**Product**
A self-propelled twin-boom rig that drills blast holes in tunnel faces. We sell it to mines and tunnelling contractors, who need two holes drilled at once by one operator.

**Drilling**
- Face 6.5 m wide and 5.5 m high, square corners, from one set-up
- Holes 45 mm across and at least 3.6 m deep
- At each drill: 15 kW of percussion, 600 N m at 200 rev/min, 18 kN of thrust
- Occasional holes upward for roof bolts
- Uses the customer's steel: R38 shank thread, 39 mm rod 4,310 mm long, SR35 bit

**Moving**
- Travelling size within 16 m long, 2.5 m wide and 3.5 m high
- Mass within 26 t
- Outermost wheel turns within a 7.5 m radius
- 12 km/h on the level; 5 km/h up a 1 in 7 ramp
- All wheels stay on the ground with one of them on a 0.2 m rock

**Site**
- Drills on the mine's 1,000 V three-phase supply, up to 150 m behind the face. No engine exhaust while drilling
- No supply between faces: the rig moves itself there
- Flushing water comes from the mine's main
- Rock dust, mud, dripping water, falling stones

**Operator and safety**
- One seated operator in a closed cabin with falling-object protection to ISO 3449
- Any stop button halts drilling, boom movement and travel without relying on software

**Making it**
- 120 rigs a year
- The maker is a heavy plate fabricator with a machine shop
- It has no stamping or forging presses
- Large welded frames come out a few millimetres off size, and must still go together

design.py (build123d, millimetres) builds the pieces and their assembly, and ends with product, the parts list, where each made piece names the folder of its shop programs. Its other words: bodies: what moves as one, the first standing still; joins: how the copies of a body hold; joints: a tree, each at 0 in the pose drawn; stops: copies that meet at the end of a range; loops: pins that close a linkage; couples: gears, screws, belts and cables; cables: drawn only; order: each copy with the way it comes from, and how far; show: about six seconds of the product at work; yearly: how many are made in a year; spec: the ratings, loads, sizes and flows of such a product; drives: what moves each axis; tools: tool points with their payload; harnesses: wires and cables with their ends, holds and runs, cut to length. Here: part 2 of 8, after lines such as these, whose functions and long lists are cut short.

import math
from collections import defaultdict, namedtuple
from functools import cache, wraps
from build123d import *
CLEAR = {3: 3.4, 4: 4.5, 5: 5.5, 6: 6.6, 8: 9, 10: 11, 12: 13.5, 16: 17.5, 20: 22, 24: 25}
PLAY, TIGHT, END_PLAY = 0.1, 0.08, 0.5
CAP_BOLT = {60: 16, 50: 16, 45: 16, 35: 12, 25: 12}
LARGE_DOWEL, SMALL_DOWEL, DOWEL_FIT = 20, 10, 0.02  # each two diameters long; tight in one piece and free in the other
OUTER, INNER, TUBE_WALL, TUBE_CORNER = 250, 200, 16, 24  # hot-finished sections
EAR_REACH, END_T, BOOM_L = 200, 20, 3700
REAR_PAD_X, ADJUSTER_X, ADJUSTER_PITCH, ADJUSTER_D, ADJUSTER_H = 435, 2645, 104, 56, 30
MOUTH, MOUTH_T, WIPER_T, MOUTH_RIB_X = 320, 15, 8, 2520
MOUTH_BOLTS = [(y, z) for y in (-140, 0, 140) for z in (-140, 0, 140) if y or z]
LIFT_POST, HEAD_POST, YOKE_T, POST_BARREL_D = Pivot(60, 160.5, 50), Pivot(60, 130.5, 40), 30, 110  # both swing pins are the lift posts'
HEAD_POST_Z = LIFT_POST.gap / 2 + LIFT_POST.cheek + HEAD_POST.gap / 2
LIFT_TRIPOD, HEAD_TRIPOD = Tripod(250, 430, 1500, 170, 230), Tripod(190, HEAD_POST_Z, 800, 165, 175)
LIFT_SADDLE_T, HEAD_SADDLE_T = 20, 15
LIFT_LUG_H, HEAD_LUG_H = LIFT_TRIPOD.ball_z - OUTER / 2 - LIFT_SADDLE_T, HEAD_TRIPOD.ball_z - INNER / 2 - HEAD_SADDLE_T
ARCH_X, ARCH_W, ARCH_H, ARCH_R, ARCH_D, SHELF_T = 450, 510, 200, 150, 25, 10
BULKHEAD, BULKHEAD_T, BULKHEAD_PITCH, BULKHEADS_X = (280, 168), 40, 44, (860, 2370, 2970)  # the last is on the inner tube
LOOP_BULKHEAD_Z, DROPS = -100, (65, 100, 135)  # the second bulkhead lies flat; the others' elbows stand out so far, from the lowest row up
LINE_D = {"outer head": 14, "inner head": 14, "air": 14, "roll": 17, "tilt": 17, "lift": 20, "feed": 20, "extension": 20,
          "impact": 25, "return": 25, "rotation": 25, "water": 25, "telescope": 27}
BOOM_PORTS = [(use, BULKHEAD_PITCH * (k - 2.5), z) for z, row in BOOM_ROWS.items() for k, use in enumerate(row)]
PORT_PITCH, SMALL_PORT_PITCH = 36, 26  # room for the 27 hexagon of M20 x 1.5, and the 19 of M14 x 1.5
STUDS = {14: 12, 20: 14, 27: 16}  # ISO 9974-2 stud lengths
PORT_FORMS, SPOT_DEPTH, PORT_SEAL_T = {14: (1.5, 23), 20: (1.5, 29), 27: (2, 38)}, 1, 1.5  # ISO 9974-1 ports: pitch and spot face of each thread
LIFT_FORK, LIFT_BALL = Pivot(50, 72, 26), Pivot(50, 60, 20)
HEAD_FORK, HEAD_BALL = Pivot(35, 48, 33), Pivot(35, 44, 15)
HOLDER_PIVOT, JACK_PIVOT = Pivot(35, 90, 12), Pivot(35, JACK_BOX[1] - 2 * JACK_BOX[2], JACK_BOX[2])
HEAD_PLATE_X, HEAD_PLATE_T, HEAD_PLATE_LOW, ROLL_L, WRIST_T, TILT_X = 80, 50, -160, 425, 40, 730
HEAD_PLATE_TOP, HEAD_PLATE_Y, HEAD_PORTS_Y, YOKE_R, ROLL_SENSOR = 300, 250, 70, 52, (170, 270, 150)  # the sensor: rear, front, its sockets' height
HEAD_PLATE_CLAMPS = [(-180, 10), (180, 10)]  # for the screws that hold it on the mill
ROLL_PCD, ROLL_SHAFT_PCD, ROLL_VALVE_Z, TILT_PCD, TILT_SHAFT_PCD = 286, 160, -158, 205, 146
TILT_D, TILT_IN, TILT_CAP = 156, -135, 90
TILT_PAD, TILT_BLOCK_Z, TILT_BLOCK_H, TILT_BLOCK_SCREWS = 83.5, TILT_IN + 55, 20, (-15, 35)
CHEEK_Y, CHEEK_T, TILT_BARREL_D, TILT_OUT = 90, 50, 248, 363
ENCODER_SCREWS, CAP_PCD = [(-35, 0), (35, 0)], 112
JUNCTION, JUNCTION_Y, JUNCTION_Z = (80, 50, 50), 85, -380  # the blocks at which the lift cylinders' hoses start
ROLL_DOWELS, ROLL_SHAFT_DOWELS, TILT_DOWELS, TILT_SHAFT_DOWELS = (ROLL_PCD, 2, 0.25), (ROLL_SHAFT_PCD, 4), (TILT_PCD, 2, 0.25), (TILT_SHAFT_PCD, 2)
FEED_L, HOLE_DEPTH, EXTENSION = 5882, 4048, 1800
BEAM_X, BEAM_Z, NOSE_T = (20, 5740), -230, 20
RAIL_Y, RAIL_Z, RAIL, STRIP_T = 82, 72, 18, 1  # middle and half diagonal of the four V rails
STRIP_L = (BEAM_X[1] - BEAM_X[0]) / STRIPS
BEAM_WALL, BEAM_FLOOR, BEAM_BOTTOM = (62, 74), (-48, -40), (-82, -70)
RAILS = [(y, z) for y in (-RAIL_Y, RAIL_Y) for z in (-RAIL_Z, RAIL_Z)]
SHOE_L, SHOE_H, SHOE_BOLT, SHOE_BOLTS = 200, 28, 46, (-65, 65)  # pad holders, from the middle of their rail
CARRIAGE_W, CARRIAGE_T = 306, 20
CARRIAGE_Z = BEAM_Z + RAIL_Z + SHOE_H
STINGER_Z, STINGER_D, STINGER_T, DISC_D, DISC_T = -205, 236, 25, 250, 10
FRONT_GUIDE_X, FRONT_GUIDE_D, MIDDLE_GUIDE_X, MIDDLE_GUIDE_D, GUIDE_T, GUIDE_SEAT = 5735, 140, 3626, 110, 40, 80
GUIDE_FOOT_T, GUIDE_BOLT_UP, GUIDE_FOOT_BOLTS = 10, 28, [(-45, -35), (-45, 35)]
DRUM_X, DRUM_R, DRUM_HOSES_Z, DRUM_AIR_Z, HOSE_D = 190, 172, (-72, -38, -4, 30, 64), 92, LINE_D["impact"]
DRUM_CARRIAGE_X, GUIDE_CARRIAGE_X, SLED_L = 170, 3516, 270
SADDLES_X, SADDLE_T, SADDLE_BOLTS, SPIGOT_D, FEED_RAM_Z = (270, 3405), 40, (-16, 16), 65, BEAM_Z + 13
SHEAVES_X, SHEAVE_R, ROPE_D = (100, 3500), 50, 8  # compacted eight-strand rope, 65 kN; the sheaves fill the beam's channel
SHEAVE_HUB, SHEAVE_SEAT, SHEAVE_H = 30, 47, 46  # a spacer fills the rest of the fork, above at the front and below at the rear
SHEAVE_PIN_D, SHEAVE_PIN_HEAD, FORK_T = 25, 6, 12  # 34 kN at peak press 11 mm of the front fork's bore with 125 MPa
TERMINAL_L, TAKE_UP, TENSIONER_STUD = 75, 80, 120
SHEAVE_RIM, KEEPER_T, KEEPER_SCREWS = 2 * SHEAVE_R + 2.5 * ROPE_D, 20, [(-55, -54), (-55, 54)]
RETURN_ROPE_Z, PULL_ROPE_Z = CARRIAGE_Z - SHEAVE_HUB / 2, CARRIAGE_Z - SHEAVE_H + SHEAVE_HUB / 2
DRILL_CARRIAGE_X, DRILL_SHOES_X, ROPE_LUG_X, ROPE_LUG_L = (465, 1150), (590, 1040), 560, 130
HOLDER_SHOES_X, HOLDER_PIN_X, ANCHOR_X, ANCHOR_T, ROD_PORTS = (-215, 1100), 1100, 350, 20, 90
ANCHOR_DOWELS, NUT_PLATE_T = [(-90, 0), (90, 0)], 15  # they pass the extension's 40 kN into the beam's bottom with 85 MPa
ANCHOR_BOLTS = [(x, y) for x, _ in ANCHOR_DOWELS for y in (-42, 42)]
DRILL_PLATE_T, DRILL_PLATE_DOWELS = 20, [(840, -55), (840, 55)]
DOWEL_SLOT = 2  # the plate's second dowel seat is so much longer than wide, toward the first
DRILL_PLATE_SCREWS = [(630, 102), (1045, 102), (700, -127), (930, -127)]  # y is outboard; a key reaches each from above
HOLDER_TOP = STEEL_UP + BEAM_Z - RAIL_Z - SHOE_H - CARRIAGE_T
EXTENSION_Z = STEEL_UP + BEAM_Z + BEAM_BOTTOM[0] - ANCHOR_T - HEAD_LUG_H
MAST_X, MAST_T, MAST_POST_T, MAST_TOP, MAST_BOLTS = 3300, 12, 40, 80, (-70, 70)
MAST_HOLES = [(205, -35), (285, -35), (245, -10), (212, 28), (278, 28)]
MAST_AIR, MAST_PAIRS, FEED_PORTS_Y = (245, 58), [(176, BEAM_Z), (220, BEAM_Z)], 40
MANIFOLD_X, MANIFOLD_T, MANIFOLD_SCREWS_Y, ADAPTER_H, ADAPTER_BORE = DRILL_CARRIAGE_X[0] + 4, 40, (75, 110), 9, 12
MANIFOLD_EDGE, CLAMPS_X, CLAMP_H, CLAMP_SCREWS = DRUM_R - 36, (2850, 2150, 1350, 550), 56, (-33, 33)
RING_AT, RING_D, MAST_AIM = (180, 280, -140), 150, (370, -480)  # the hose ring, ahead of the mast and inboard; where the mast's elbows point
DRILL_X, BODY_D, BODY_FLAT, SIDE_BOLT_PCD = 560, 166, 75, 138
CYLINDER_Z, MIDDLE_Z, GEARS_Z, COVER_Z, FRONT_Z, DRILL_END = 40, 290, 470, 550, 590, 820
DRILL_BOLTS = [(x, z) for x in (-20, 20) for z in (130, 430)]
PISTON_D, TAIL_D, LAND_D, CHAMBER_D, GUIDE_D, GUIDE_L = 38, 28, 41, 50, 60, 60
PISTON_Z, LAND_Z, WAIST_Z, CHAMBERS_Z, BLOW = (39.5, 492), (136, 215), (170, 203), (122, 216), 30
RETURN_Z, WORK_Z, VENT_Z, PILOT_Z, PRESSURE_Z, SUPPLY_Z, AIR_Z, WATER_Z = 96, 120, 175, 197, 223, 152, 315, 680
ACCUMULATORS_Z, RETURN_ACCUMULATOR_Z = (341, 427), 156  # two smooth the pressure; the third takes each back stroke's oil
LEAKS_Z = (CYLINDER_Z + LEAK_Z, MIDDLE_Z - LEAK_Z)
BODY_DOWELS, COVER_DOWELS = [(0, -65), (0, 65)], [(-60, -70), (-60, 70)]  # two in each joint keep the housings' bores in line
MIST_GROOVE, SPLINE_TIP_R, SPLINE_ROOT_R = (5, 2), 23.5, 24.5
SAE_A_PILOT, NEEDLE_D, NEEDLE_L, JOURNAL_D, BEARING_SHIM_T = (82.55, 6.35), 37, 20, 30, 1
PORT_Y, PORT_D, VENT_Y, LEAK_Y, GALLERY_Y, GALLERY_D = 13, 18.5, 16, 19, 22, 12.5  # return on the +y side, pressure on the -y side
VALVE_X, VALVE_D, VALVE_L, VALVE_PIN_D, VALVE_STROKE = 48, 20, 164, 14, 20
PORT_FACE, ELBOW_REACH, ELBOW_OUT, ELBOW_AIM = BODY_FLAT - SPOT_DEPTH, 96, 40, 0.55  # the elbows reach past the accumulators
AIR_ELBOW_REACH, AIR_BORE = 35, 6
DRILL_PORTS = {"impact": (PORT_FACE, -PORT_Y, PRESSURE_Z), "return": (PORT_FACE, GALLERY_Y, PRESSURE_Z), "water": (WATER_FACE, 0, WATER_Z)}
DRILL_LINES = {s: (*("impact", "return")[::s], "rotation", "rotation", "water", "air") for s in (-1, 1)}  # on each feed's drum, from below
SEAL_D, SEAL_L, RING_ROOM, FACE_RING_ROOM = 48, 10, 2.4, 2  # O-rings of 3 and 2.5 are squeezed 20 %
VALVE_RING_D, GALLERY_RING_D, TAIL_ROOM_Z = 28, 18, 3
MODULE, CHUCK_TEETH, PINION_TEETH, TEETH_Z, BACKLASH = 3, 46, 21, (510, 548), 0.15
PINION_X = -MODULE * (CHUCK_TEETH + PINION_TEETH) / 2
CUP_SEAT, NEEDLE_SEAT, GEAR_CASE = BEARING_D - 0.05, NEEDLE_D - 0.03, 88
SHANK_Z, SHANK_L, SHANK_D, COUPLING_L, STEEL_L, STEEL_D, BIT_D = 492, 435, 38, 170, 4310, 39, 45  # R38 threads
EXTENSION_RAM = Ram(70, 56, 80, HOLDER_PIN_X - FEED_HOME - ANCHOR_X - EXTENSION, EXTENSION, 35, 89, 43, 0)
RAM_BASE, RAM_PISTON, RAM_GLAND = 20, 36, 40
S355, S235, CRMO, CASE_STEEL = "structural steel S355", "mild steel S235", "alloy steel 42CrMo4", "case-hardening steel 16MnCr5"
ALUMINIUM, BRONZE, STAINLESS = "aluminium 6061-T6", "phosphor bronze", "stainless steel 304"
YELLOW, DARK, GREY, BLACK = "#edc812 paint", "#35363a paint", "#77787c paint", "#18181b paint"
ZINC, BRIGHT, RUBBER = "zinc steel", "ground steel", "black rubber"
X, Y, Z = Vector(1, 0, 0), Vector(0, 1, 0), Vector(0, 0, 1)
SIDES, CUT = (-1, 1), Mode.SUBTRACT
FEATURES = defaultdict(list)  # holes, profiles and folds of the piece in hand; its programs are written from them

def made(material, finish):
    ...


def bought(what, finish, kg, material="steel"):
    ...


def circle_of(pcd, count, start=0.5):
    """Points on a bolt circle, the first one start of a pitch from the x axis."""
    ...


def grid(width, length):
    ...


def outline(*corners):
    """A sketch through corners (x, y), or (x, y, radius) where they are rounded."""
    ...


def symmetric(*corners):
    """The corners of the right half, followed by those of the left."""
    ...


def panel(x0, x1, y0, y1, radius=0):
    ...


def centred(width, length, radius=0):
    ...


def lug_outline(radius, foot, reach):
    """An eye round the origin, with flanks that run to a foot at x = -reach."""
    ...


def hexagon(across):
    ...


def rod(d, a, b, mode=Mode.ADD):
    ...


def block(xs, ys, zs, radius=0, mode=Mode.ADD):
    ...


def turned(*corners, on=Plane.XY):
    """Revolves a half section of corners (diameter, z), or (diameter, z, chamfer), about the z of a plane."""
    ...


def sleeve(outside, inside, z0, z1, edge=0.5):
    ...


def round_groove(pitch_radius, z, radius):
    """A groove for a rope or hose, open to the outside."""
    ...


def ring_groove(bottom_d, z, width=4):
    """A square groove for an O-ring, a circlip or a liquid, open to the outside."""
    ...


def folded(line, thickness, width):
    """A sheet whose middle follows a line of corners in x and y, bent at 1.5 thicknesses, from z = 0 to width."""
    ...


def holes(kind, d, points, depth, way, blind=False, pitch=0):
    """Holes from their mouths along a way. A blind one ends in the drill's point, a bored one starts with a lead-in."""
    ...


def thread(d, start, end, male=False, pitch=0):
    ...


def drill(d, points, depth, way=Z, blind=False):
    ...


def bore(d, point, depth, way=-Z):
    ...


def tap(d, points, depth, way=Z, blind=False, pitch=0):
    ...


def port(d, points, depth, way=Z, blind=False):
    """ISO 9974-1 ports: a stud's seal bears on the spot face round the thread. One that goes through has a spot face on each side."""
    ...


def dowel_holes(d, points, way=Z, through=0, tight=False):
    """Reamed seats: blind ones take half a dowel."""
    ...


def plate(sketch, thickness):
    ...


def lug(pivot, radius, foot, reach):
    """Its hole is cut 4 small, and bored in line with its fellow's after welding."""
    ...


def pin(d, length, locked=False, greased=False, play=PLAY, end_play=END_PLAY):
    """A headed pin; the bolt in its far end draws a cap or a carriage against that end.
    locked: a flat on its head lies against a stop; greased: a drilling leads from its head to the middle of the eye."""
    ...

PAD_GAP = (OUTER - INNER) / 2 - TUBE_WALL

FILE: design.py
@made(BRONZE, "bronze")
def make_front_slide_pad():
    with BuildPart() as pad:
        turned((0, PLAY - PAD_GAP - TUBE_WALL), (49.6, PLAY - PAD_GAP - TUBE_WALL, 1), (49.6, 10, 1), (0, 10))
    return pad.part


@made(S355, YELLOW)
def make_adjuster_boss():
    with BuildPart() as boss:
        turned((ADJUSTER_D, 0), (88, 0), (88, ADJUSTER_H, 3), (ADJUSTER_D, ADJUSTER_H))
        thread(ADJUSTER_D, (0, 0, ADJUSTER_H), (0, 0, 0), pitch=2)
    return boss.part


@made("steel C45", ZINC)
def make_adjuster_plug():
    with BuildPart() as plug:
        turned((0, 10), (ADJUSTER_D, 10, 1.5), (ADJUSTER_D, ADJUSTER_H, 1.5), (0, ADJUSTER_H))
        extrude(hexagon(17), ADJUSTER_H, mode=CUT)
        thread(ADJUSTER_D, (0, 0, ADJUSTER_H), (0, 0, 10), male=True, pitch=2)
    return plug.part


def mouth_frame(opening, radius, thickness):
    with BuildPart() as frame:
        extrude(centred(MOUTH, MOUTH, 20), thickness)
        extrude(centred(opening, opening, radius), thickness, mode=CUT)
    return frame.part


@made(S355, YELLOW)
def make_mouth_flange():
    with BuildPart() as flange:
        add(mouth_frame(OUTER - 2 * TUBE_WALL + 2, TUBE_CORNER - TUBE_WALL, MOUTH_T))
        tap(10, MOUTH_BOLTS, MOUTH_T)
    return flange.part


@made(S355, YELLOW)
def make_mouth_rib():
    """Four of them, each butted on the next, ring the outer tube behind its adjusters."""
    return plate(outline((-OUTER / 2, OUTER / 2), (MOUTH / 2, OUTER / 2), (MOUTH / 2, MOUTH / 2, 20), (-OUTER / 2, MOUTH / 2)), MOUTH_T)


@made("rubber NBR", RUBBER)
def make_boom_wiper():
    with BuildPart() as wiper:
        add(mouth_frame(INNER + 0.2, TUBE_CORNER, WIPER_T))
        drill(CLEAR[10], MOUTH_BOLTS, WIPER_T)
    return wiper.part


@made(S355, YELLOW)
def make_wiper_retainer():
    with BuildPart() as retainer:
        add(mouth_frame(INNER + 6, TUBE_CORNER, WIPER_T))
        drill(CLEAR[10], MOUTH_BOLTS, WIPER_T)
    return retainer.part


@made(S355, YELLOW)
def make_lift_saddle():
    return plate(centred(300, 470, 40), LIFT_SADDLE_T)


@made(S355, YELLOW)
def make_saddle_gusset():
    return plate(outline((20, 0), (100, 0), (100, 15), (15, 180), (0, 180), (0, 20)), 15)


@made(S355, YELLOW)
def make_head_gusset():
    return plate(outline((15, 0), (100, 0), (100, 15), (15, 110), (0, 110), (0, 15)), 12)


@made(S355, YELLOW)
def make_head_saddle():
    return plate(centred(150, 430, 20), HEAD_SADDLE_T)


@made(S355, YELLOW)
def make_large_eye_lug():
    return lug(LIFT_BALL, 46, 130, LIFT_LUG_H)


@made(S355, YELLOW)
def make_small_eye_lug():
    return lug(HEAD_BALL, 34, 96, HEAD_LUG_H)


@made(S355, YELLOW)
def make_hose_shelf():
    return plate(centred(100, ARCH_W + 60, 15), SHELF_T)


@made(S355, DARK)
def make_hose_bulkhead():
    with BuildPart() as bulkhead:  # each port takes a 16 mm stud with its captive seal, ISO 9974-2, from either side
        extrude(outline(*symmetric((INNER / 2 - TUBE_CORNER - 6, 0), (BULKHEAD[0] / 2, 36, 20), (BULKHEAD[0] / 2, BULKHEAD[1], 20))), BULKHEAD_T)
        port(27, [(x, y) for _, x, y in BOOM_PORTS], BULKHEAD_T)
    return bulkhead.part


@made(S355, DARK)
def make_junction_block():
    width, depth, height = JUNCTION
    with BuildPart() as piece:  # two oil ways, each in at the side and out at the top
        extrude(centred(width, depth), height)
        for y, z, way, d, reach in ((0, height, -Z, 14, height / 2 + 7), (depth / 2, height / 2, -Y, 13, depth / 2)):
            mouths = [(s * PORT_PITCH / 2, y, z) for s in SIDES]
            port(20, mouths, STUDS[20], way, blind=True)
            drill(d, mouths, reach, way, blind=True)
        FEATURES["section"] = {"type": "rect", "w": width, "h": depth}
    return piece.part


def bent_bow(width, height, radius, d):
    with BuildPart() as bow:
        with BuildLine() as line:
            FilletPolyline((-width / 2, 0), (-width / 2, height), (width / 2, height), (width / 2, 0), radius=radius)
        with BuildSketch(Plane((-width / 2, 0, 0), z_dir=Y)):
            Circle(d / 2)
        sweep(path=line.line)
    return bow.part


@made(S235, YELLOW)
def make_hose_arch():
    return bent_bow(ARCH_W, ARCH_H, ARCH_R, ARCH_D)


# ---------------------------------------------------------------- Head and wrist

@made(S355, DARK)
def make_head_plate():
    with BuildPart() as piece:
        extrude(outline(*symmetric((150, HEAD_PLATE_LOW, 40), (HEAD_PLATE_Y, 60, 40), (HEAD_PLATE_Y, HEAD_PLATE_TOP, 20))), HEAD_PLATE_T)
        tap(16, [(x, y, HEAD_PLATE_T) for x, y in circle_of(ROLL_PCD, 8)], 30, -Z, blind=True)
        dowel_holes(LARGE_DOWEL, [(x, y, HEAD_PLATE_T) for x, y in circle_of(*ROLL_DOWELS)], -Z, tight=True)
        port(14, [(y + shift, HEAD_POST_Z) for y, shift in grid(2 * HEAD_PORTS_Y, SMALL_PORT_PITCH)], HEAD_PLATE_T)  # the head cylinders' oil
        drill(8, HEAD_PLATE_CLAMPS, HEAD_PLATE_T)
    return piece.part


@made(S355, DARK)
def make_head_lug():
    return lug(LIFT_POST, 65, 190, HEAD_PLATE_X)


def yoke(middle, thickness, bores):
    """A plate across the whole head with an eye for each post; middle: its corners between them, on one side."""
    half = [(-HEAD_PLATE_X, HEAD_TRIPOD.base_y + YOKE_R), (YOKE_R, HEAD_TRIPOD.base_y + YOKE_R, YOKE_R - 2), *middle]
    with BuildPart() as piece:
        extrude(outline(*[(c[0], -c[1], *c[2:]) for c in half], *reversed(half)), thickness)
        for k in bores:
            bore(HEAD_POST.d, (0, k * HEAD_TRIPOD.base_y, thickness), thickness)
    return piece.part


@made(S355, DARK)
def make_head_post_lug():
    """Carries both posts, and between them the upper end of the swing pin, which pushes the other way."""
    return yoke([(YOKE_R, 110, 30), (65, 40, 60)], LIFT_POST.cheek, (-1, 0, 1))


@made(S355, DARK)
def make_head_yoke():
    return yoke([(YOKE_R, HEAD_TRIPOD.base_y - YOKE_R, 45), (-45, 110, 20)], YOKE_T, SIDES)


ROLL_UNIT = ("helical rotary actuator 380 degrees, bore 230, 6.1 litres, 17.5 kN m at 250 bar, with load-holding valve, two oil ways through its shaft, "
             "and CANopen angle sensor with four M12 sockets")
TILT_UNIT = "helical rotary actuator 270 degrees, bore 225, 4.2 litres, 17 kN m at 250 bar, with load-holding valve and sensor magnet"


@bought(ROLL_UNIT, DARK, 72)
def make_roll_housing():
    end = ROLL_L - 30.5
    with BuildPart() as housing:
        turned((0, 0), (318, 0), (318, 25, 2), (256, 25), (256, end, 3), (140, end), (140, end - 50),
               (230, end - 50), (230, 30), (0, 30))
        drill(CLEAR[16], circle_of(ROLL_PCD, 8), 25)
        dowel_holes(LARGE_DOWEL, circle_of(*ROLL_DOWELS), through=25)
        block((-34, 34), (ROLL_VALVE_Z, -116), (160, 280), 4)
        block((-35, 35), (116, ROLL_SENSOR[2] + 14), ROLL_SENSOR[:2], 4)
    return housing.part


@bought(ROLL_UNIT, BRIGHT, 58)
def make_roll_shaft():
    with BuildPart() as shaft:
        turned((0, 30.3), (229.8, 30.3), (229.8, 70), (90, 70), (90, ROLL_L - 130), (229.8, ROLL_L - 130), (229.8, ROLL_L - 80.8),
               (139.9, ROLL_L - 80.8), (139.9, ROLL_L - 30), (216, ROLL_L - 30), (216, ROLL_L, 2), (80, ROLL_L), (80, ROLL_L + 8, 1), (0, ROLL_L + 8))
        tap(16, [(x, y, ROLL_L) for x, y in circle_of(ROLL_SHAFT_PCD, 8)], 30, -Z)
        dowel_holes(LARGE_DOWEL, [(x, y, ROLL_L) for x, y in circle_of(*ROLL_SHAFT_DOWELS)], -Z, tight=True)
    return shaft.part


@made(S355, DARK)
def make_wrist_plate():
    with BuildPart() as piece:
        extrude(outline((-115, -115, 80), (CHEEK_Y + CHEEK_T + 12, -140, 8), (CHEEK_Y + CHEEK_T + 12, 140, 8), (-115, 115, 80)), WRIST_T)
        drill(80.5, [(0, 0)], WRIST_T)
        drill(CLEAR[16], circle_of(ROLL_SHAFT_PCD, 8), WRIST_T)
        dowel_holes(LARGE_DOWEL, circle_of(*ROLL_SHAFT_DOWELS), through=WRIST_T)
    return piece.part


@made(S355, DARK)
def make_wrist_cheek():
    with BuildPart() as cheek:
        extrude(lug_outline(130, 256, TILT_X - HEAD_PLATE_X - HEAD_PLATE_T - ROLL_L - WRIST_T), CHEEK_T)
        drill(TILT_D + 14, [(0, 0)], CHEEK_T)
        drill(CLEAR[16], circle_of(TILT_PCD, 8), CHEEK_T)
        dowel_holes(LARGE_DOWEL, [(x, y, CHEEK_T) for x, y in circle_of(*TILT_DOWELS)], -Z, tight=True)
    return cheek.part


@bought(TILT_UNIT, YELLOW, 52)
def make_tilt_housing():
    flange, end = CHEEK_Y + CHEEK_T, TILT_OUT - 22.5
    with BuildPart() as housing:  # the helical splines lie in the slim tube, the piston in the barrel
        turned((40, TILT_IN), (TILT_D + 10, TILT_IN, 3), (TILT_D + 10, TILT_IN + 65, 3), (TILT_D, TILT_IN + 65), (TILT_D, CHEEK_Y - 6),
               (TILT_D + 12, CHEEK_Y), (TILT_D + 12, flange), (TILT_BARREL_D, flange), (TILT_BARREL_D, end, 4), (120, end), (120, end - 15),
               (225, end - 15), (225, flange + 35), (130, flange + 35), (130, TILT_IN + 25), (40, TILT_IN + 25))
        tap(16, [(x, y, flange) for x, y in circle_of(TILT_PCD, 8)], 24, blind=True)
        dowel_holes(LARGE_DOWEL, [(x, y, flange) for x, y in circle_of(*TILT_DOWELS)])
        for s in SIDES:  # a seat for the port block above and below, so that one unit serves both booms
            block((-12, 12), (s * 68, s * TILT_PAD), (TILT_BLOCK_Z - 50, TILT_BLOCK_Z + 50))
            tap(6, [(0, s * TILT_PAD, TILT_BLOCK_Z + z) for z in TILT_BLOCK_SCREWS], 12, -Y * s, blind=True)
        tap(4, [(x, y, TILT_IN) for x, y in ENCODER_SCREWS], 10, blind=True)
        tap(6, [(x, y, TILT_IN) for x, y in circle_of(CAP_PCD, 4)], 14, blind=True)
    return housing.part


@bought(TILT_UNIT, BRIGHT, 30)
def make_tilt_shaft():
    with BuildPart() as shaft:
        turned((0, TILT_IN + 1), (39.8, TILT_IN + 1), (39.8, TILT_IN + 25.3), (129.8, TILT_IN + 25.3), (129.8, TILT_IN + 60), (85, TILT_IN + 60),
               (85, TILT_OUT - 45), (160, TILT_OUT - 45), (160, TILT_OUT - 37.8), (119.9, TILT_OUT - 37.8), (119.9, TILT_OUT - 22),
               (216, TILT_OUT - 22), (216, TILT_OUT, 2), (60, TILT_OUT), (60, TILT_OUT + 8, 1), (0, TILT_OUT + 8))
        tap(20, [(x, y, TILT_OUT) for x, y in circle_of(TILT_SHAFT_PCD, 8)], 22, -Z)
        dowel_holes(LARGE_DOWEL, [(x, y, TILT_OUT) for x, y in circle_of(*TILT_SHAFT_DOWELS)], -Z, 22, tight=True)
    return shaft.part


@bought("flanged port block with O-rings, two ports M14 x 1.5, 250 bar", YELLOW, 0.8)
def make_tilt_port_block():
    with BuildPart() as piece:
        extrude(centred(100, 60, 4), TILT_BLOCK_H)
        drill(CLEAR[6], [(x, 0) for x in TILT_BLOCK_SCREWS], TILT_BLOCK_H)
    return piece.part


@bought("feed angle sensor 58 mm: magnetic encoder and two-axis inclinometer, CANopen, M12, 24 V 1 W, IP69K", "black plastic", 0.4)
def make_tilt_encoder():
    with BuildPart() as encoder:
        turned((0, TILT_IN), (80, TILT_IN), (80, TILT_IN - 6), (58, TILT_IN - 6), (58, TILT_IN - 70, 3), (0, TILT_IN - 70))
        drill(CLEAR[4], [(x, y, TILT_IN) for x, y in ENCODER_SCREWS], 6, -Z)
    return encoder.part


@made(ALUMINIUM, "aluminium")
def make_encoder_cap():
    with BuildPart() as cap:
        turned((84, 0, 1), (146, 0), (146, TILT_CAP - 25), (130, TILT_CAP), (30, TILT_CAP, 1), (30, TILT_CAP - 15), (84, TILT_CAP - 15))
        drill(8, circle_of(CAP_PCD, 4), TILT_CAP)
    return cap.part


# ---------------------------------------------------------------- Feed holder

HOLDER_DECK_L, HOLDER_TAIL, HOLDER_CHIN = SHOE_L + 20, -275, (480, -115)


@made(S355, YELLOW)
def make_holder_side():
    with BuildPart() as side:
        extrude(outline((HOLDER_TAIL, HOLDER_TOP), (HOLDER_TAIL, 40, 30), (-130, -115, 40), (*HOLDER_CHIN, 40), (640, 45, 60), (1060, 45, 50),
                        (1130, -135, 30), (1215, -135, 30), (1230, HOLDER_TOP)), HOLDER_PIVOT.cheek)
        drill(182, [(0, 0)], HOLDER_PIVOT.cheek)  # a key reaches the tilt flange through it
        drill(HOLDER_PIVOT.d + 0.3, [(HOLDER_PIN_X, EXTENSION_Z)], HOLDER_PIVOT.cheek)
    return side.part


def shoe_holes(*middles):
    drill(CLEAR[10], [(x + dx, s * (RAIL_Y + SHOE_BOLT)) for x in middles for dx in SHOE_BOLTS for s in SIDES], CARRIAGE_T)


@made(S355, YELLOW)
def make_holder_deck():
    with BuildPart() as deck:
        extrude(centred(HOLDER_DECK_L, CARRIAGE_W, 10), CARRIAGE_T)
        shoe_holes(0)
    return deck.part


@made(S355, YELLOW)
def make_holder_web():
    return plate(centred(HOLDER_PIVOT.gap, 130), HOLDER_PIVOT.cheek)


@made(S355, YELLOW)
def make_holder_apron():
    """Closes the sloping front of the holder, and shields the tilt unit from rock and mud; x is inboard."""
    return plate(outline((-65, 0, 10), (140, 0, 10), (140, 125, 5), (160, 125, 5), (160, 175, 10), (-65, 175, 10)), HOLDER_PIVOT.cheek)


@made(S355, YELLOW)
def make_barrel_steady():
    """Two of them hold the extension's barrel at the holder's tail. Run out, the cylinder then buckles at 250 kN, six times its peak thrust."""
    with BuildPart() as steady:
        extrude(panel(23, 70, -50, HOLDER_TOP - EXTENSION_Z), HOLDER_PIVOT.cheek)
        rod(EXTENSION_RAM.tube + 2, (0, 0, 0), (0, 0, HOLDER_PIVOT.cheek), CUT)
    return steady.part


@made(S355, YELLOW)
def make_holder_top():
    """Makes a channel of the two sides, which carry the feed flatwise when it is rolled."""
    return plate(panel(HOLDER_SHOES_X[0] + HOLDER_DECK_L / 2, HOLDER_SHOES_X[1] - HOLDER_DECK_L / 2, -85, 85), HOLDER_PIVOT.cheek)


@made(S355, YELLOW)
def make_holder_flange():
    with BuildPart() as flange:
        extrude(panel(-130, 270, -110, HOLDER_TOP, 12), END_T)
        drill(60.5, [(0, 0)], END_T)
        drill(CLEAR[20], circle_of(TILT_SHAFT_PCD, 8), END_T)
        dowel_holes(LARGE_DOWEL, circle_of(*TILT_SHAFT_DOWELS), through=END_T)
    return flange.part


# ---------------------------------------------------------------- Feed

def beam_section():
    """An open channel with a double bottom and a V rail at each corner."""
    inner, outer = BEAM_WALL
    neck = RAIL_Z - RAIL + RAIL_Y - outer
    with BuildSketch() as section:
        add(outline(*symmetric((outer, BEAM_BOTTOM[0]), (RAIL_Y, -RAIL_Z - RAIL, 2), (RAIL_Y + RAIL, -RAIL_Z, 2), (RAIL_Y, RAIL - RAIL_Z, 2),
                               (outer, -neck, 1), (outer, neck, 1), (RAIL_Y, RAIL_Z - RAIL, 2), (RAIL_Y + RAIL, RAIL_Z, 2),
                               (RAIL_Y, RAIL_Z + RAIL, 2), (inner, RAIL_Z + RAIL - RAIL_Y + inner, 5), (inner, BEAM_FLOOR[1], 8))))
        add(panel(-inner, inner, BEAM_BOTTOM[1], BEAM_FLOOR[0], 5), mode=CUT)
    return section.sketch


@made(ALUMINIUM, "#2c2c30 paint")
def make_feed_beam():
    length = BEAM_X[1] - BEAM_X[0]
    with BuildPart() as beam:
        extrude(beam_section(), length)
        tap(12, RAILS, 33, blind=True)
        tap(12, [(y, z, length) for y, z in RAILS], 33, -Z, blind=True)
        bolts, dowels = ([(y, BEAM_BOTTOM[0], ANCHOR_X + x - BEAM_X[0]) for x, y in places] for places in (ANCHOR_BOLTS, ANCHOR_DOWELS))
        drill(CLEAR[12], bolts, BEAM_BOTTOM[1] - BEAM_BOTTOM[0], Y)
        dowel_holes(LARGE_DOWEL, dowels, Y, BEAM_BOTTOM[1] - BEAM_BOTTOM[0])
        for s in SIDES:  # mast and hose clamps go on either side
            tap(12, [(s * BEAM_WALL[1], 0, MAST_X + x - BEAM_X[0]) for x in MAST_BOLTS], BEAM_WALL[1] - BEAM_WALL[0], -X * s)
            tap(6, [(s * BEAM_WALL[1], z, x - BEAM_X[0]) for x in CLAMPS_X for z in CLAMP_SCREWS], BEAM_WALL[1] - BEAM_WALL[0], -X * s)
    return beam.part


@made(STAINLESS, "stainless steel")
def make_rail_strip():
    half, lip = RAIL / math.sqrt(2) + STRIP_T / 2, 7
    with BuildPart() as strip:
        folded([(half - lip, -half), (half, -half), (half, half), (-half, half), (-half, half - lip)], STRIP_T, STRIP_L)
    return strip.part


PAD_TIP = RAIL + 1.7  # the bottom of the pad's V, 0.2 clear of the strip
PAD_BACK = [(4, 24), (24, 4), (57, 4), (57, -4), (24, -4), (4, -24)]


@made(ALUMINIUM, "aluminium")
def make_pad_holder():
    with BuildPart() as holder:
        extrude(outline(*PAD_BACK, (4, -SHOE_H), (71, -SHOE_H, 6), (71, SHOE_H, 2), (4, SHOE_H)), SHOE_L / 2, both=True)
        tap(10, [(SHOE_BOLT, SHOE_H, z) for z in SHOE_BOLTS], SHOE_H - 4, -Y)
    return holder.part


@made("PA6", "#c9b23a plastic")
def make_slide_pad():
    with BuildPart() as pad:  # the tips of the holder's bolts pass through its tongue
        extrude(outline(*PAD_BACK, (4, 4 - PAD_TIP), (PAD_TIP, 0), (4, PAD_TIP - 4)), SHOE_L / 2 + 10, both=True)
        drill(10.2, [(SHOE_BOLT, 4, z) for z in SHOE_BOLTS], 8, -Y)
    return pad.part


@made(S355, YELLOW)
def make_tail_plate():
    with BuildPart() as piece:
        extrude(panel(-105, 105, BEAM_Z - 98, BEAM_Z + 98, 15), BEAM_X[0])
        drill(CLEAR[12], [(y, BEAM_Z + z) for y, z in RAILS], BEAM_X[0])
        drill(CLEAR[20], [(0, FEED_RAM_Z)], BEAM_X[0])
        drill(CLEAR[12], [(-SHEAVE_R, PULL_ROPE_Z)], BEAM_X[0])
        for s in SIDES:  # for the hoses
            extrude(Pos(s * FEED_PORTS_Y, FEED_RAM_Z) * centred(36, 2 * PORT_PITCH, 15), BEAM_X[0], mode=CUT)
    return piece.part


@made(S355, YELLOW)
def make_nose_plate():
    with BuildPart() as piece:
        extrude(outline(*symmetric((125, -355, 70), (125, -185, 40), (92, CARRIAGE_Z + 5))), NOSE_T)
        drill(CLEAR[12], [(y, BEAM_Z + z) for y, z in RAILS], NOSE_T)
        drill(CLEAR[12], [(-SHEAVE_R, RETURN_ROPE_Z)], NOSE_T)
        drill(20, [(0, STINGER_Z)], NOSE_T)  # vents the stinger's neck
    return piece.part


@made(S355, YELLOW)
def make_stinger_neck():
    with BuildPart() as neck:
        rod(120, (0, 0, 0), (0, 0, FEED_L - STINGER_T - DISC_T - NOSE_T - BEAM_X[1]))
        Hole(52)
        FEATURES["section"] = {"type": "tube", "d": 120, "wall": 8}
    return neck.part


@made(S355, "#cfc7b0 paint")
def make_stinger_disc():
    with BuildPart() as disc:
        rod(DISC_D, (0, 0, 0), (0, 0, DISC_T))
    return disc.part


@made("rubber NR", "#5d586c rubber")
def make_stinger_pad():
    with BuildPart() as pad:
        turned((0, 0), (STINGER_D + 2, 0), (STINGER_D, STINGER_T), (0, STINGER_T))
        fillet(pad.edges().sort_by(Axis.Z)[-1], 8)
    return pad.part


def guide(d, height):
    """A ring on a pedestal, round the steel at the origin; two side bolts hold it between its cheeks."""
    with BuildPart() as piece:
        extrude(lug_outline(d / 2, d, height), GUIDE_T)
        bore(GUIDE_SEAT, (0, 0, GUIDE_T), GUIDE_T)
        for s in SIDES:
            tap(12, [(GUIDE_BOLT_UP - height, s * d / 2, GUIDE_T / 2)], 24, -Y * s, blind=True)
    return piece.part


FRONT_FOOT_Z, MIDDLE_FOOT_Z = CARRIAGE_Z + 5, CARRIAGE_Z + CARRIAGE_T
GUIDE_FINISH = "#b9a399 paint"


@made(S355, GUIDE_FINISH)
def make_front_guide():
    return guide(FRONT_GUIDE_D, -FRONT_FOOT_Z - GUIDE_FOOT_T)


@made(S355, GUIDE_FINISH)
def make_middle_guide():
    return guide(MIDDLE_GUIDE_D, -MIDDLE_FOOT_Z - GUIDE_FOOT_T)


@made("PA6", "#c4a48e plastic")
def make_guide_bush():
    with BuildPart() as piece:
        turned((BIT_D + 2, -8, 3), (98, -8, 3), (98, 0), (GUIDE_SEAT + TIGHT, 0), (GUIDE_SEAT + TIGHT, GUIDE_T + 7, 1), (BIT_D + 2, GUIDE_T + 7, 6))
        ring_groove(76.5, GUIDE_T + 1.4, 2.65)  # DIN 471
    return piece.part


@bought("external circlip DIN 471 80 x 2.5", "blackened steel", 0.03, "spring steel")
def make_guide_circlip():
    with BuildPart() as circlip:
        sleeve(90, 76.6, 0, 2.5, 0.2)
        block((0, 50), (-4, 4), (0, 2.5), mode=CUT)
    return circlip.part


@made(S355, GUIDE_FINISH)
def make_guide_cheek():
    with BuildPart() as cheek:
        extrude(outline(*symmetric((28, 0), (22, GUIDE_BOLT_UP + 22, 10))), GUIDE_FOOT_T)
        drill(CLEAR[12], [(0, GUIDE_BOLT_UP)], GUIDE_FOOT_T)
    return cheek.part


@made(S355, GUIDE_FINISH)
def make_front_guide_foot():
    return plate(centred(76, FRONT_GUIDE_D + 44, 6), GUIDE_FOOT_T)


@made(S355, GUIDE_FINISH)
def make_middle_guide_foot():
    with BuildPart() as foot:
        extrude(panel(-65, 34, -MIDDLE_GUIDE_D / 2 - 22, MIDDLE_GUIDE_D / 2 + 22, 6), GUIDE_FOOT_T)
        drill(CLEAR[12], GUIDE_FOOT_BOLTS, GUIDE_FOOT_T)
    return foot.part


def sled(middle, saddle, sheave):
    """A carriage plate on one end of the feed cylinder's barrel."""
    extrude(panel(middle - SLED_L / 2, middle + SLED_L / 2, -CARRIAGE_W / 2, CARRIAGE_W / 2, 10), CARRIAGE_T)
    shoe_holes(middle)
    drill(CLEAR[12], [(saddle, y) for y in SADDLE_BOLTS], CARRIAGE_T)
    bore(SHEAVE_PIN_D, (sheave, 0, CARRIAGE_T), CARRIAGE_T)

@made("aluminium 7075-T6", "aluminium")
def make_drum_carriage():
    with BuildPart() as carriage:
        sled(DRUM_CARRIAGE_X, SADDLES_X[0], SHEAVES_X[0])
        drill(CLEAR[16], [(DRUM_X, 0)], CARRIAGE_T)
        drill(CLEAR[6], [(SHEAVES_X[0] + x, y) for x, y in KEEPER_SCREWS], CARRIAGE_T)
    return carriage.part


@made("aluminium 7075-T6", "aluminium")
def make_guide_carriage():
    with BuildPart() as carriage:
        sled(GUIDE_CARRIAGE_X, SADDLES_X[1], SHEAVES_X[1])
        tap(12, [(MIDDLE_GUIDE_X + x, y) for x, y in GUIDE_FOOT_BOLTS], CARRIAGE_T)
    return carriage.part


ROPE_LUG_BOLTS = (-15, 15)


@made("aluminium 7075-T6", "aluminium")
def make_drill_carriage():
    with BuildPart() as carriage:
        extrude(panel(*DRILL_CARRIAGE_X, -CARRIAGE_W / 2, CARRIAGE_W / 2, 10), CARRIAGE_T)
        shoe_holes(*DRILL_SHOES_X)
        for z in sorted({z for _, z in DRILL_BOLTS}):  # room for the screw heads under the drill plate
            extrude(Pos(DRILL_X + z, 0) * centred(30, 70, 14), CARRIAGE_T, mode=CUT)
        tap(12, [(x, s * y) for x, y in DRILL_PLATE_SCREWS for s in SIDES], CARRIAGE_T)
        dowel_holes(LARGE_DOWEL, DRILL_PLATE_DOWELS, through=CARRIAGE_T, tight=True)
        drill(CLEAR[12], [(ROPE_LUG_X + x, SHEAVE_R) for x in ROPE_LUG_BOLTS], CARRIAGE_T)
        tap(10, [(MANIFOLD_X + MANIFOLD_T / 2, s * y) for s in SIDES for y in MANIFOLD_SCREWS_Y], CARRIAGE_T)
    return carriage.part


@made(S355, ZINC)
def make_hose_manifold():
    """The two rotation ways turn off to the motor through its inner edge; plugs close their front mouths."""
    foot, inner, outer, top = CARRIAGE_Z + CARRIAGE_T, MANIFOLD_EDGE, DRUM_R + 22, DRUM_AIR_Z + 17
    with BuildPart() as manifold:
        extrude(outline((55, foot), (outer, foot), (outer, top, 10), (inner, top, 10), (inner, foot + 30, 10), (55, foot + 30)), MANIFOLD_T)
        port(20, [(DRUM_R, DRUM_HOSES_Z[DRILL_LINES[1].index(use)]) for use in DRILL_PORTS], MANIFOLD_T)
        port(14, [(DRUM_R, DRUM_AIR_Z)], MANIFOLD_T)
        for x, z, way, depth in ((DRUM_R, 0, Z, STUDS[20]), (DRUM_R, MANIFOLD_T, -Z, STUDS[20] - 3), (inner, MANIFOLD_T / 2, X, STUDS[20])):
            port(20, [(x, y, z) for y in DRUM_HOSES_Z[2:4]], depth, way, blind=True)
        drill(16, [(DRUM_R, y) for y in DRUM_HOSES_Z[2:4]], MANIFOLD_T / 2 + 5, blind=True)
        drill(12, [(inner, y, MANIFOLD_T / 2) for y in DRUM_HOSES_Z[2:4]], DRUM_R - inner, X)
        drill(CLEAR[10], [(y, foot, MANIFOLD_T / 2) for y in MANIFOLD_SCREWS_Y], 30, Y)
    return manifold.part


@bought("hose adapter M20 x 1.5 to 37 degree cone", ZINC, 0.07)
def make_hose_adapter():
    with BuildPart() as adapter:  # its cone lies in the hose's swivel nut
        extrude(hexagon(27), ADAPTER_H)
        rod(20, (0, 0, 0), (0, 0, -14))
        Hole(ADAPTER_BORE / 2)
        thread(20, (0, 0, 0), (0, 0, -14), male=True, pitch=1.5)
    return adapter.part


def elbow(d, across, tube, reach):
    """A steel bend with a swivel nut, on its adapter. The stud points to -z, the hose leaves toward +x."""
    with BuildPart() as piece:
        with BuildLine() as line:
            FilletPolyline((0, 0, 0), (0, 0, reach), (ELBOW_OUT, 0, reach), radius=1.5 * tube)
        with BuildSketch():
            Circle(tube / 2)
        sweep(path=line.line)
        extrude(hexagon(across), ADAPTER_H)
        extrude(Plane.XY.offset(ADAPTER_H + 2) * hexagon(across), d - 4)
        rod(d, (0, 0, 0), (0, 0, -STUDS[d]))
        with BuildLine() as passage:
            Polyline((0, 0, -STUDS[d]), (0, 0, reach - tube), (tube, 0, reach), (ELBOW_OUT, 0, reach))
        with BuildSketch(Plane.XY.offset(-STUDS[d])):
            Circle(tube / 3)
        sweep(path=passage.wire(), transition=Transition.RIGHT, mode=CUT)
        thread(d, (0, 0, 0), (0, 0, -STUDS[d]), male=True, pitch=PORT_FORMS[d][0])
    return piece.part


@bought("long swept elbow 90 degrees with swivel nut and adapter M20 x 1.5, 350 bar", ZINC, 0.24)
def make_hose_elbow():
    return elbow(20, 27, 1.5 * ADAPTER_BORE, ELBOW_REACH)


@bought("swept elbow 90 degrees, short drop, with swivel nut and soft-sealed adapter M27 x 2, 315 bar", ZINC, 0.28)
def make_short_drop_elbow():
    return elbow(27, 32, 1.5 * ADAPTER_BORE, DROPS[0])


@bought("swept elbow 90 degrees, medium drop, with swivel nut and soft-sealed adapter M27 x 2, 315 bar", ZINC, 0.32)
def make_medium_drop_elbow():
    return elbow(27, 32, 1.5 * ADAPTER_BORE, DROPS[1])


@bought("swept elbow 90 degrees, long drop, with swivel nut and soft-sealed adapter M27 x 2, 315 bar", ZINC, 0.36)
def make_long_drop_elbow():
    return elbow(27, 32, 1.5 * ADAPTER_BORE, DROPS[2])


@bought("swept elbow 90 degrees DN6 with swivel nut and soft-sealed adapter M14 x 1.5", ZINC, 0.07)
def make_air_elbow():
    return elbow(14, 19, 1.5 * AIR_BORE, AIR_ELBOW_REACH)


@bought("bonded seal M20, 20.7 x 28 x 1.5, nitrile, 400 bar", ZINC, 0.003)
def make_bonded_seal():
    with BuildPart() as ring:
        rod(28, (0, 0, 0), (0, 0, PORT_SEAL_T))
        Hole(20.7 / 2)
    return ring.part


@bought("block clamp for a 48 mm hose bundle, with cover plate", "black plastic", 0.08, "PP")
def make_hose_clamp():
    with BuildPart() as clamp:
        block((-15, 15), (-42, 42), (0, CLAMP_H), 4)
        rod(48, (-15, 0, CLAMP_H / 2), (15, 0, CLAMP_H / 2), CUT)
        drill(CLEAR[6], [(0, y) for y in CLAMP_SCREWS], CLAMP_H)
    return clamp.part


@made(S355, BLACK)
def make_drill_bed():
    thickness = -BODY_FLAT - CARRIAGE_Z - CARRIAGE_T - DRILL_PLATE_T
    with BuildPart() as bed:
        block((-35, 35), (-thickness / 2, thickness / 2), (80, GEARS_Z - 5))
        drill(CLEAR[16], [(x, thickness / 2, z) for x, z in DRILL_BOLTS], thickness, -Y)
        FEATURES["section"] = {"type": "rect", "w": 70, "h": thickness}
    return bed.part


@made(S355, BLACK)
def make_drill_plate():
    """Stays on the rock drill, which lifts off the carriage with it once its four screws are out.
    Two dowels take feed force and recoil, one in a round seat and one between the flanks of a slot."""
    with BuildPart() as piece:
        extrude(outline((610, 117, 10), (610, -110, 10), (680, -110, 10), (680, -145, 15), (950, -145, 15), (950, -110, 10), (1065, -110, 10),
                        (1065, 117, 10)), DRILL_PLATE_T)
        drill(CLEAR[16], [(DRILL_X + z, x) for x, z in DRILL_BOLTS], DRILL_PLATE_T)
        drill(CLEAR[12], DRILL_PLATE_SCREWS, DRILL_PLATE_T)
        dowel_holes(LARGE_DOWEL, DRILL_PLATE_DOWELS[:1], through=DRILL_PLATE_T)
        with BuildSketch(), Locations(DRILL_PLATE_DOWELS[1]):
            SlotCenterToCenter(DOWEL_SLOT, LARGE_DOWEL + DOWEL_FIT, rotation=90)
        extrude(amount=DRILL_PLATE_T, mode=CUT)
    return piece.part


@made(S355, ZINC)
def make_rope_lug():
    with BuildPart() as piece:
        extrude(panel(-ROPE_LUG_L / 2, ROPE_LUG_L / 2, CARRIAGE_Z - 44, CARRIAGE_Z), 20)
        tap(12, [(x, CARRIAGE_Z, 10) for x in ROPE_LUG_BOLTS], 24, -Y, blind=True)
        tap(12, [(ROPE_LUG_L / 2, PULL_ROPE_Z, 10)], 20, -X, blind=True)
        tap(12, [(-ROPE_LUG_L / 2, RETURN_ROPE_Z, 10)], 20, X, blind=True)
    return piece.part


def stud_terminal(stud):
    with BuildPart() as terminal:
        extrude(hexagon(14), 10)
        rod(14, (0, 0, 10), (0, 0, TERMINAL_L))
        rod(12, (0, 0, 0), (0, 0, -stud))
        thread(12, (0, 0, 0), (0, 0, -stud), male=True)
    return terminal.part


@bought("swaged stud terminal M12 x 15 for 8 mm wire rope", ZINC, 0.1)
def make_rope_terminal():
    return stud_terminal(15)


@bought(f"swaged stud terminal M12 x {TENSIONER_STUD} for 8 mm wire rope", ZINC, 0.19)
def make_rope_tensioner():
    return stud_terminal(TENSIONER_STUD)


FEED_RAM = f"hydraulic cylinder 63/40 x {HOLE_DEPTH // 2}, fed through its rod, 250 bar"
FEED_GLAND_X, FEED_ROD_NECK = SADDLES_X[0] + 80, (34, 40)


@bought(FEED_RAM, BLACK, 36)
def make_feed_barrel():
    rear, front, half = *SADDLES_X, SADDLE_T / 2
    floor, spigot = FEED_GLAND_X + HOLE_DEPTH / 2 + RAM_PISTON, SPIGOT_D + 0.06
    with BuildPart() as barrel:
        turned((40 + PLAY, rear - half), (spigot, rear - half, 1), (spigot, rear + half), (75, rear + half), (75, front - half), (spigot, front - half),
               (spigot, front + half, 1), (0, front + half), (0, floor), (63, floor), (63, FEED_GLAND_X), (40 + PLAY, FEED_GLAND_X), on=Plane.YZ)
    return barrel.part


@bought(FEED_RAM, "chrome", 16)
def make_feed_rod():
    piston, (neck, length) = FEED_GLAND_X + HOLE_DEPTH / 2, FEED_ROD_NECK
    with BuildPart() as piece:
        turned((0, BEAM_X[0]), (neck, BEAM_X[0], 1), (neck, BEAM_X[0] + length), (40, BEAM_X[0] + length), (40, piston), (63 - PLAY, piston),
               (63 - PLAY, piston + RAM_PISTON), (0, piston + RAM_PISTON), on=Plane.YZ)
        tap(20, [(BEAM_X[0], 0, 0)], 54, X, blind=True)
    return piece.part


@bought("banjo port block for a hollow piston rod, with O-rings, ports M20 x 1.5, 250 bar", ZINC, 2)
def make_rod_port_block():
    neck, length = FEED_ROD_NECK
    with BuildPart() as piece:  # the rod's bolt clamps it between the rod's shoulder and the tail plate
        extrude(centred(2 * FEED_PORTS_Y + 34, 70, 3), length)
        bore(neck + PLAY, (0, 0, length), length)
    return piece.part


@made(S355, GUIDE_FINISH)
def make_barrel_saddle():
    height = CARRIAGE_Z - FEED_RAM_Z
    with BuildPart() as saddle:
        extrude(lug_outline(48, 60, height), SADDLE_T)
        bore(SPIGOT_D, (0, 0, SADDLE_T), SADDLE_T)
        tap(12, [(-height, y, SADDLE_T / 2) for y in SADDLE_BOLTS], 24, X, blind=True)
    return saddle.part


@made(CRMO, BRIGHT)
def make_rope_sheave():
    rim, seat, half = SHEAVE_RIM, SHEAVE_SEAT - 0.03, SHEAVE_HUB / 2 - 1
    with BuildPart() as sheave:  # its rim runs 2 from what keeps the rope in: the channel's walls at the front, the keeper at the rear
        turned((seat, -half, 0.5), (66, -half, 1), (66, -7.5, 2), (rim, -7.5, 0.5), (rim, 7.5, 0.5), (66, 7.5, 2), (66, half, 1), (seat, half, 0.5))
        round_groove(SHEAVE_R, 0, ROPE_D / 2 + 0.3)
    return sheave.part


@made(S355, ZINC)
def make_rope_keeper():
    with BuildPart() as keeper:
        extrude(panel(-77, -24, -68, 68, 2), KEEPER_T)
        rod(SHEAVE_RIM + 4, (0, 0, 0), (0, 0, KEEPER_T), CUT)
        tap(6, KEEPER_SCREWS, KEEPER_T)
    return keeper.part


SHEAVE_BEARING = "sealed full-complement roller bearing for rope sheaves SL04 5005, 25 x 47 x 30, 65 kN static"


@bought(SHEAVE_BEARING, BRIGHT, 0.1, "bearing steel 100Cr6")
def make_sheave_outer_ring():
    half = SHEAVE_HUB / 2 - 0.5
    with BuildPart() as ring:
        turned((35.1, -half), (SHEAVE_SEAT, -half, 0.5), (SHEAVE_SEAT, half, 0.5), (35.1, half), (35.1, 10.05), (41.05, 10.05), (41.05, -10.05), (35.1, -10.05))
    return ring.part


@bought(SHEAVE_BEARING, BRIGHT, 0.14, "bearing steel 100Cr6")
def make_sheave_inner_ring():
    half = SHEAVE_HUB / 2
    with BuildPart() as ring:
        turned((SHEAVE_PIN_D, -half, 0.5), (35, -half), (35, -10), (41, -10), (41, 10), (35, 10), (35, half), (SHEAVE_PIN_D, half, 0.5))
    return ring.part


@made(S355, ZINC)
def make_sheave_spacer():
    with BuildPart() as spacer:
        sleeve(35, SHEAVE_PIN_D + 0.2, SHEAVE_HUB, SHEAVE_H)
    return spacer.part


@made(CRMO, "steel")
def make_sheave_pin():
    """Full size up to its head, and shorter than its stack: its bolt clamps fork, bearing, spacer and carriage together."""
    shank, head, end = SHEAVE_PIN_D - 0.02, SHEAVE_PIN_D + 13, FORK_T + SHEAVE_H + CARRIAGE_T - END_PLAY
    with BuildPart() as piece:
        turned((0, -SHEAVE_PIN_HEAD), (head, -SHEAVE_PIN_HEAD, 1), (head, 0), (shank, 0), (shank, end, 1), (0, end))
        tap(CAP_BOLT[SHEAVE_PIN_D], [(0, 0, end)], 24, -Z, blind=True)
    return piece.part


def sheave_fork(reach):
    """Holds the lower end of a sheave's pin, which carries twice the feed force; the carriage holds the upper end."""
    extrude(outline((-reach, -35), (32, -35, 25), (32, 35, 25), (-reach, 35)), FORK_T)
    bore(SHEAVE_PIN_D, (0, 0, FORK_T), FORK_T)


@made(S355, GUIDE_FINISH)
def make_front_sheave_fork():
    with BuildPart() as fork:
        sheave_fork(SHEAVES_X[1] - SADDLES_X[1] - SADDLE_T / 2)
    return fork.part


@made(S355, GUIDE_FINISH)
def make_rear_sheave_fork():
    with BuildPart() as fork:
        sheave_fork(SADDLES_X[0] - SADDLE_T / 2 - SHEAVES_X[0])
        drill(38, [(SHEAVES_X[0] - DRUM_X, 0)], FORK_T)  # a socket reaches the drum's bolt through it
    return fork.part


DRUM_Z = (CARRIAGE_Z + CARRIAGE_T, DRUM_AIR_Z + 14)


@made("HDPE", "black plastic")
def make_hose_drum():
    rim, low = 2 * DRUM_R + 12, DRUM_HOSES_Z[0] - 20
    with BuildPart() as drum:
        turned((45.5, DRUM_Z[0], 1), (110, DRUM_Z[0], 1), (110, low), (rim, low, 2), (rim, DRUM_Z[1], 2), (45.5, DRUM_Z[1], 1))
        for z in DRUM_HOSES_Z:
            round_groove(DRUM_R, z, HOSE_D / 2 + 1)
        round_groove(DRUM_R, DRUM_AIR_Z, LINE_D["air"] / 2 + 1)
    return drum.part


@made(CRMO, BRIGHT)
def make_drum_pin():
    return pin(45, DRUM_Z[1] - DRUM_Z[0])


@made(S355, YELLOW)
def make_anchor_plate():
    with BuildPart() as piece:
        extrude(centred(230, 130, 12), ANCHOR_T)
        drill(CLEAR[12], ANCHOR_BOLTS, ANCHOR_T)
        dowel_holes(LARGE_DOWEL, ANCHOR_DOWELS, through=ANCHOR_T, tight=True)
    return piece.part


@made(S355, ZINC)
def make_anchor_nut_plate():
    """Lies in the beam's double bottom, so that the anchor's bolts clamp the aluminium between two steel plates."""
    with BuildPart() as piece:
        extrude(centred(230, 110, 12), NUT_PLATE_T)
        tap(12, ANCHOR_BOLTS, NUT_PLATE_T)
        drill(LARGE_DOWEL + 1, ANCHOR_DOWELS, NUT_PLATE_T)
    return piece.part


@made(S355, GREY)
def make_mast_foot():
    with BuildPart() as foot:
        extrude(centred(190, 76, 10), MAST_T)
        drill(CLEAR[12], [(x, 0) for x in MAST_BOLTS], MAST_T)
    return foot.part


MAST_CROWN = [(330, -10), (295, MAST_TOP), (195, MAST_TOP), (168, 20)]


@made(S355, GREY)
def make_hose_mast():
    root = BEAM_WALL[1] + MAST_T
    with BuildPart() as mast:
        extrude(outline((root, BEAM_Z - 28), (115, BEAM_Z - 40, 20), (156, BEAM_Z - 40), (164, BEAM_Z - 48),
                        (250, BEAM_Z - 48, 20), (250, -100, 20), (325, -65, 15), *MAST_CROWN,
                        (168, BEAM_Z + 52), (156, BEAM_Z + 40), (115, BEAM_Z + 40, 20), (root, BEAM_Z + 28)), MAST_POST_T)
        port(27, [*MAST_HOLES, *((y, z + s * BULKHEAD_PITCH / 2) for y, z in MAST_PAIRS for s in SIDES)], MAST_POST_T)
        port(20, [MAST_AIR], MAST_POST_T)
    return mast.part


@made(S235, GREY)
def make_mast_hood():
    with BuildPart() as hood:
        folded([(345, -25), (303, MAST_TOP + 2), (187, MAST_TOP + 2), (160, 25)], 4, 90)
    return hood.part


@made(S235, GREY)
def make_hose_ring():
    with BuildPart() as ring:  # a U of round bar; its two legs are welded to the stay
        with BuildLine() as line:
            Line((0, -RING_D / 2), (RING_AT[0], -RING_D / 2))
            ThreePointArc((RING_AT[0], -RING_D / 2), (RING_AT[0] + RING_D / 2, 0), (RING_AT[0], RING_D / 2))
            Line((RING_AT[0], RING_D / 2), (0, RING_D / 2))
        with BuildSketch(Plane((0, -RING_D / 2, 0), z_dir=X)):
            Circle(10)
        sweep(path=line.line)
    return ring.part


@made(S355, GREY)
def make_ring_stay():
    return plate(centred(RING_D + 44, 44, 10), MAST_T)


# ---------------------------------------------------------------- Rock drill

def gear_case_outline():
    return panel(PINION_X - 45, GEAR_CASE, -GEAR_CASE, GEAR_CASE, 22)


def gear_outline(teeth):
    """Involute teeth of 20 degrees, the first on the x axis."""
    pitch = MODULE * teeth / 2
    base, root, tip = pitch * math.cos(math.radians(20)), pitch - 1.25 * MODULE, pitch + MODULE
    start = max(base, root)

    def flank(radius, tooth, side):
        involute = [math.tan(a) - a for a in (math.radians(20), math.acos(min(base / radius, 1)))]
        angle = 2 * math.pi * tooth / teeth + side * ((math.pi * MODULE / 2 - BACKLASH) / (2 * pitch) + involute[0] - involute[1])
        return radius * math.cos(angle), radius * math.sin(angle)

    with BuildSketch() as sketch:
        with BuildLine():
            for k in range(teeth):
                for side in SIDES:
                    Spline([flank(start + (tip - start) * (step / 5) ** 1.5, k, side) for step in range(6)])
                    if root < start:
                        Line(flank(root, k, side), flank(start, k, side))
                RadiusArc(flank(tip, k, -1), flank(tip, k, 1), -tip)
                RadiusArc(flank(root, k, 1), flank(root, k + 1, -1), -root)
        make_face()
    return sketch.sketch


def spline_corners(tip, play=0):
    """The eight splines of the shank."""
    return [((r - play) * math.cos(math.radians(45 * k + a)), (r - play) * math.sin(math.radians(45 * k + a)))
            for k in range(8) for r, a in dict.fromkeys(((20, -15), (SPLINE_TIP_R, -7), (tip, -7), (tip, 7), (SPLINE_TIP_R, 7), (20, 15)))]


def octagon_corners(across):
    return circle_of(across / math.cos(math.pi / 8), 8)


def gallery_port(y, z):
    """A port in the outboard flat; its core cuts into a gallery, and into the valve's bore where that lies beside it."""
    port(20, [(BODY_FLAT, y, z)], 16, -X, blind=True)
    drill(PORT_D, [(BODY_FLAT, y, z)], BODY_FLAT - VALVE_X + 6, -X, blind=True)


def drill_body_features(z0, z1):
    """Flats, side bolt holes, feet and accumulator ports. Top and bottom have the same feet, so one drill serves both booms."""
    block((-BODY_D, BODY_FLAT), (-BODY_FLAT, BODY_FLAT), (z0, z1), mode=Mode.INTERSECT)
    drill(CLEAR[16], [(x, y, z0) for x, y in circle_of(SIDE_BOLT_PCD, 4)], z1 - z0)
    for s in SIDES:
        tap(16, [(x, s * BODY_FLAT, z) for x, z in DRILL_BOLTS if z0 < z < z1], 27, -Y * s, blind=True)
    for z, way in ((z0, Z), (z1, -Z)):
        dowel_holes(SMALL_DOWEL, [(x, y, z) for x, y in BODY_DOWELS], way, tight=z == z0)
    for z in (SUPPLY_Z, *ACCUMULATORS_Z):
        if z0 < z < z1:
            gallery_port(-PORT_Y, z)


@made(S355, BLACK)
def make_back_head():
    with BuildPart() as head:
        extrude(outline((PINION_X - 52, -70, 20), (-60, -BODY_FLAT, 20), (BODY_FLAT, -BODY_FLAT, 30), (BODY_FLAT, BODY_FLAT, 30),
                        (-60, BODY_FLAT, 20), (PINION_X - 52, 70, 20)), CYLINDER_Z)
        rod(TAIL_D + 1, (0, 0, TAIL_ROOM_Z), (0, 0, CYLINDER_Z), CUT)
        drill(6, [(0, 0)], TAIL_ROOM_Z)  # vents the room behind the piston's tail
        rod(VALVE_RING_D, (VALVE_X, 0, CYLINDER_Z - FACE_RING_ROOM), (VALVE_X, 0, CYLINDER_Z), CUT)
        drill(CLEAR[16], circle_of(SIDE_BOLT_PCD, 4), CYLINDER_Z)
        drill(28, [(PINION_X, 0)], CYLINDER_Z)
        tap(12, [(PINION_X, s * 53) for s in SIDES], CYLINDER_Z)  # SAE J744 A two-bolt flange, with the seat of its pilot
        holes("seat", SAE_A_PILOT[0] + 0.05, [(PINION_X, 0)], 7, Z)
        dowel_holes(SMALL_DOWEL, [(x, y, CYLINDER_Z) for x, y in BODY_DOWELS], -Z)
    return head.part


@made(CRMO, BLACK)
def make_drill_cylinder():
    z0, z1, (rear, front) = CYLINDER_Z, MIDDLE_Z, CHAMBERS_Z
    with BuildPart() as body:
        turned((GUIDE_D, z0, 1), (BODY_D, z0, 2), (BODY_D, z1, 2), (GUIDE_D, z1, 1), (GUIDE_D, z1 - GUIDE_L), (CHAMBER_D, z1 - GUIDE_L),
               (CHAMBER_D, front), (LAND_D, front), (LAND_D, rear), (CHAMBER_D, rear), (CHAMBER_D, z0 + GUIDE_L), (GUIDE_D, z0 + GUIDE_L))
        holes("ream", VALVE_D, [(VALVE_X, 0, z0)], VALVE_L, Z, blind=True)
        drill(GALLERY_D, [(VALVE_X, -GALLERY_Y, z1)], z1 - SUPPLY_Z + 4, -Z, blind=True)
        drill(GALLERY_D, [(VALVE_X, GALLERY_Y, z0)], z1 - z0)
        for z, way in ((z0, Z), (z1, -Z)):
            tap(14, [(VALVE_X, GALLERY_Y, z)], 14, way, blind=True, pitch=1.5)
        returns = [(BODY_FLAT, GALLERY_Y, z) for z in (RETURN_ACCUMULATOR_Z, PRESSURE_Z)]
        port(20, returns, 16, -X, blind=True)
        drill(12, returns, BODY_FLAT - VALVE_X, -X, blind=True)
        drill_body_features(z0, z1)
        gallery_port(PORT_Y, RETURN_Z)
        gallery_port(-PORT_Y, PRESSURE_Z)
        drill(12, [(BODY_FLAT, -PORT_Y, PRESSURE_Z)], 61, -X)  # on to the front chamber
        tap(20, [(BODY_FLAT, 0, WORK_Z)], 11, -X, blind=True, pitch=1.5)
        drill(16, [(BODY_FLAT, 0, WORK_Z)], 58, -X)  # through the valve to the rear chamber
        tap(8, [(BODY_FLAT, 0, PILOT_Z), (BODY_FLAT, VENT_Y, VENT_Z)], 10, -X, blind=True, pitch=1)
        drill(6, [(BODY_FLAT, 0, PILOT_Z), (BODY_FLAT, VENT_Y, VENT_Z)], 68, -X)
        tap(8, [(BODY_FLAT, LEAK_Y, z) for z in LEAKS_Z], 10, -X, blind=True, pitch=1)
        drill(5, [(BODY_FLAT, LEAK_Y, z) for z in LEAKS_Z], 56, -X)  # through the return gallery to the guides
    return body.part
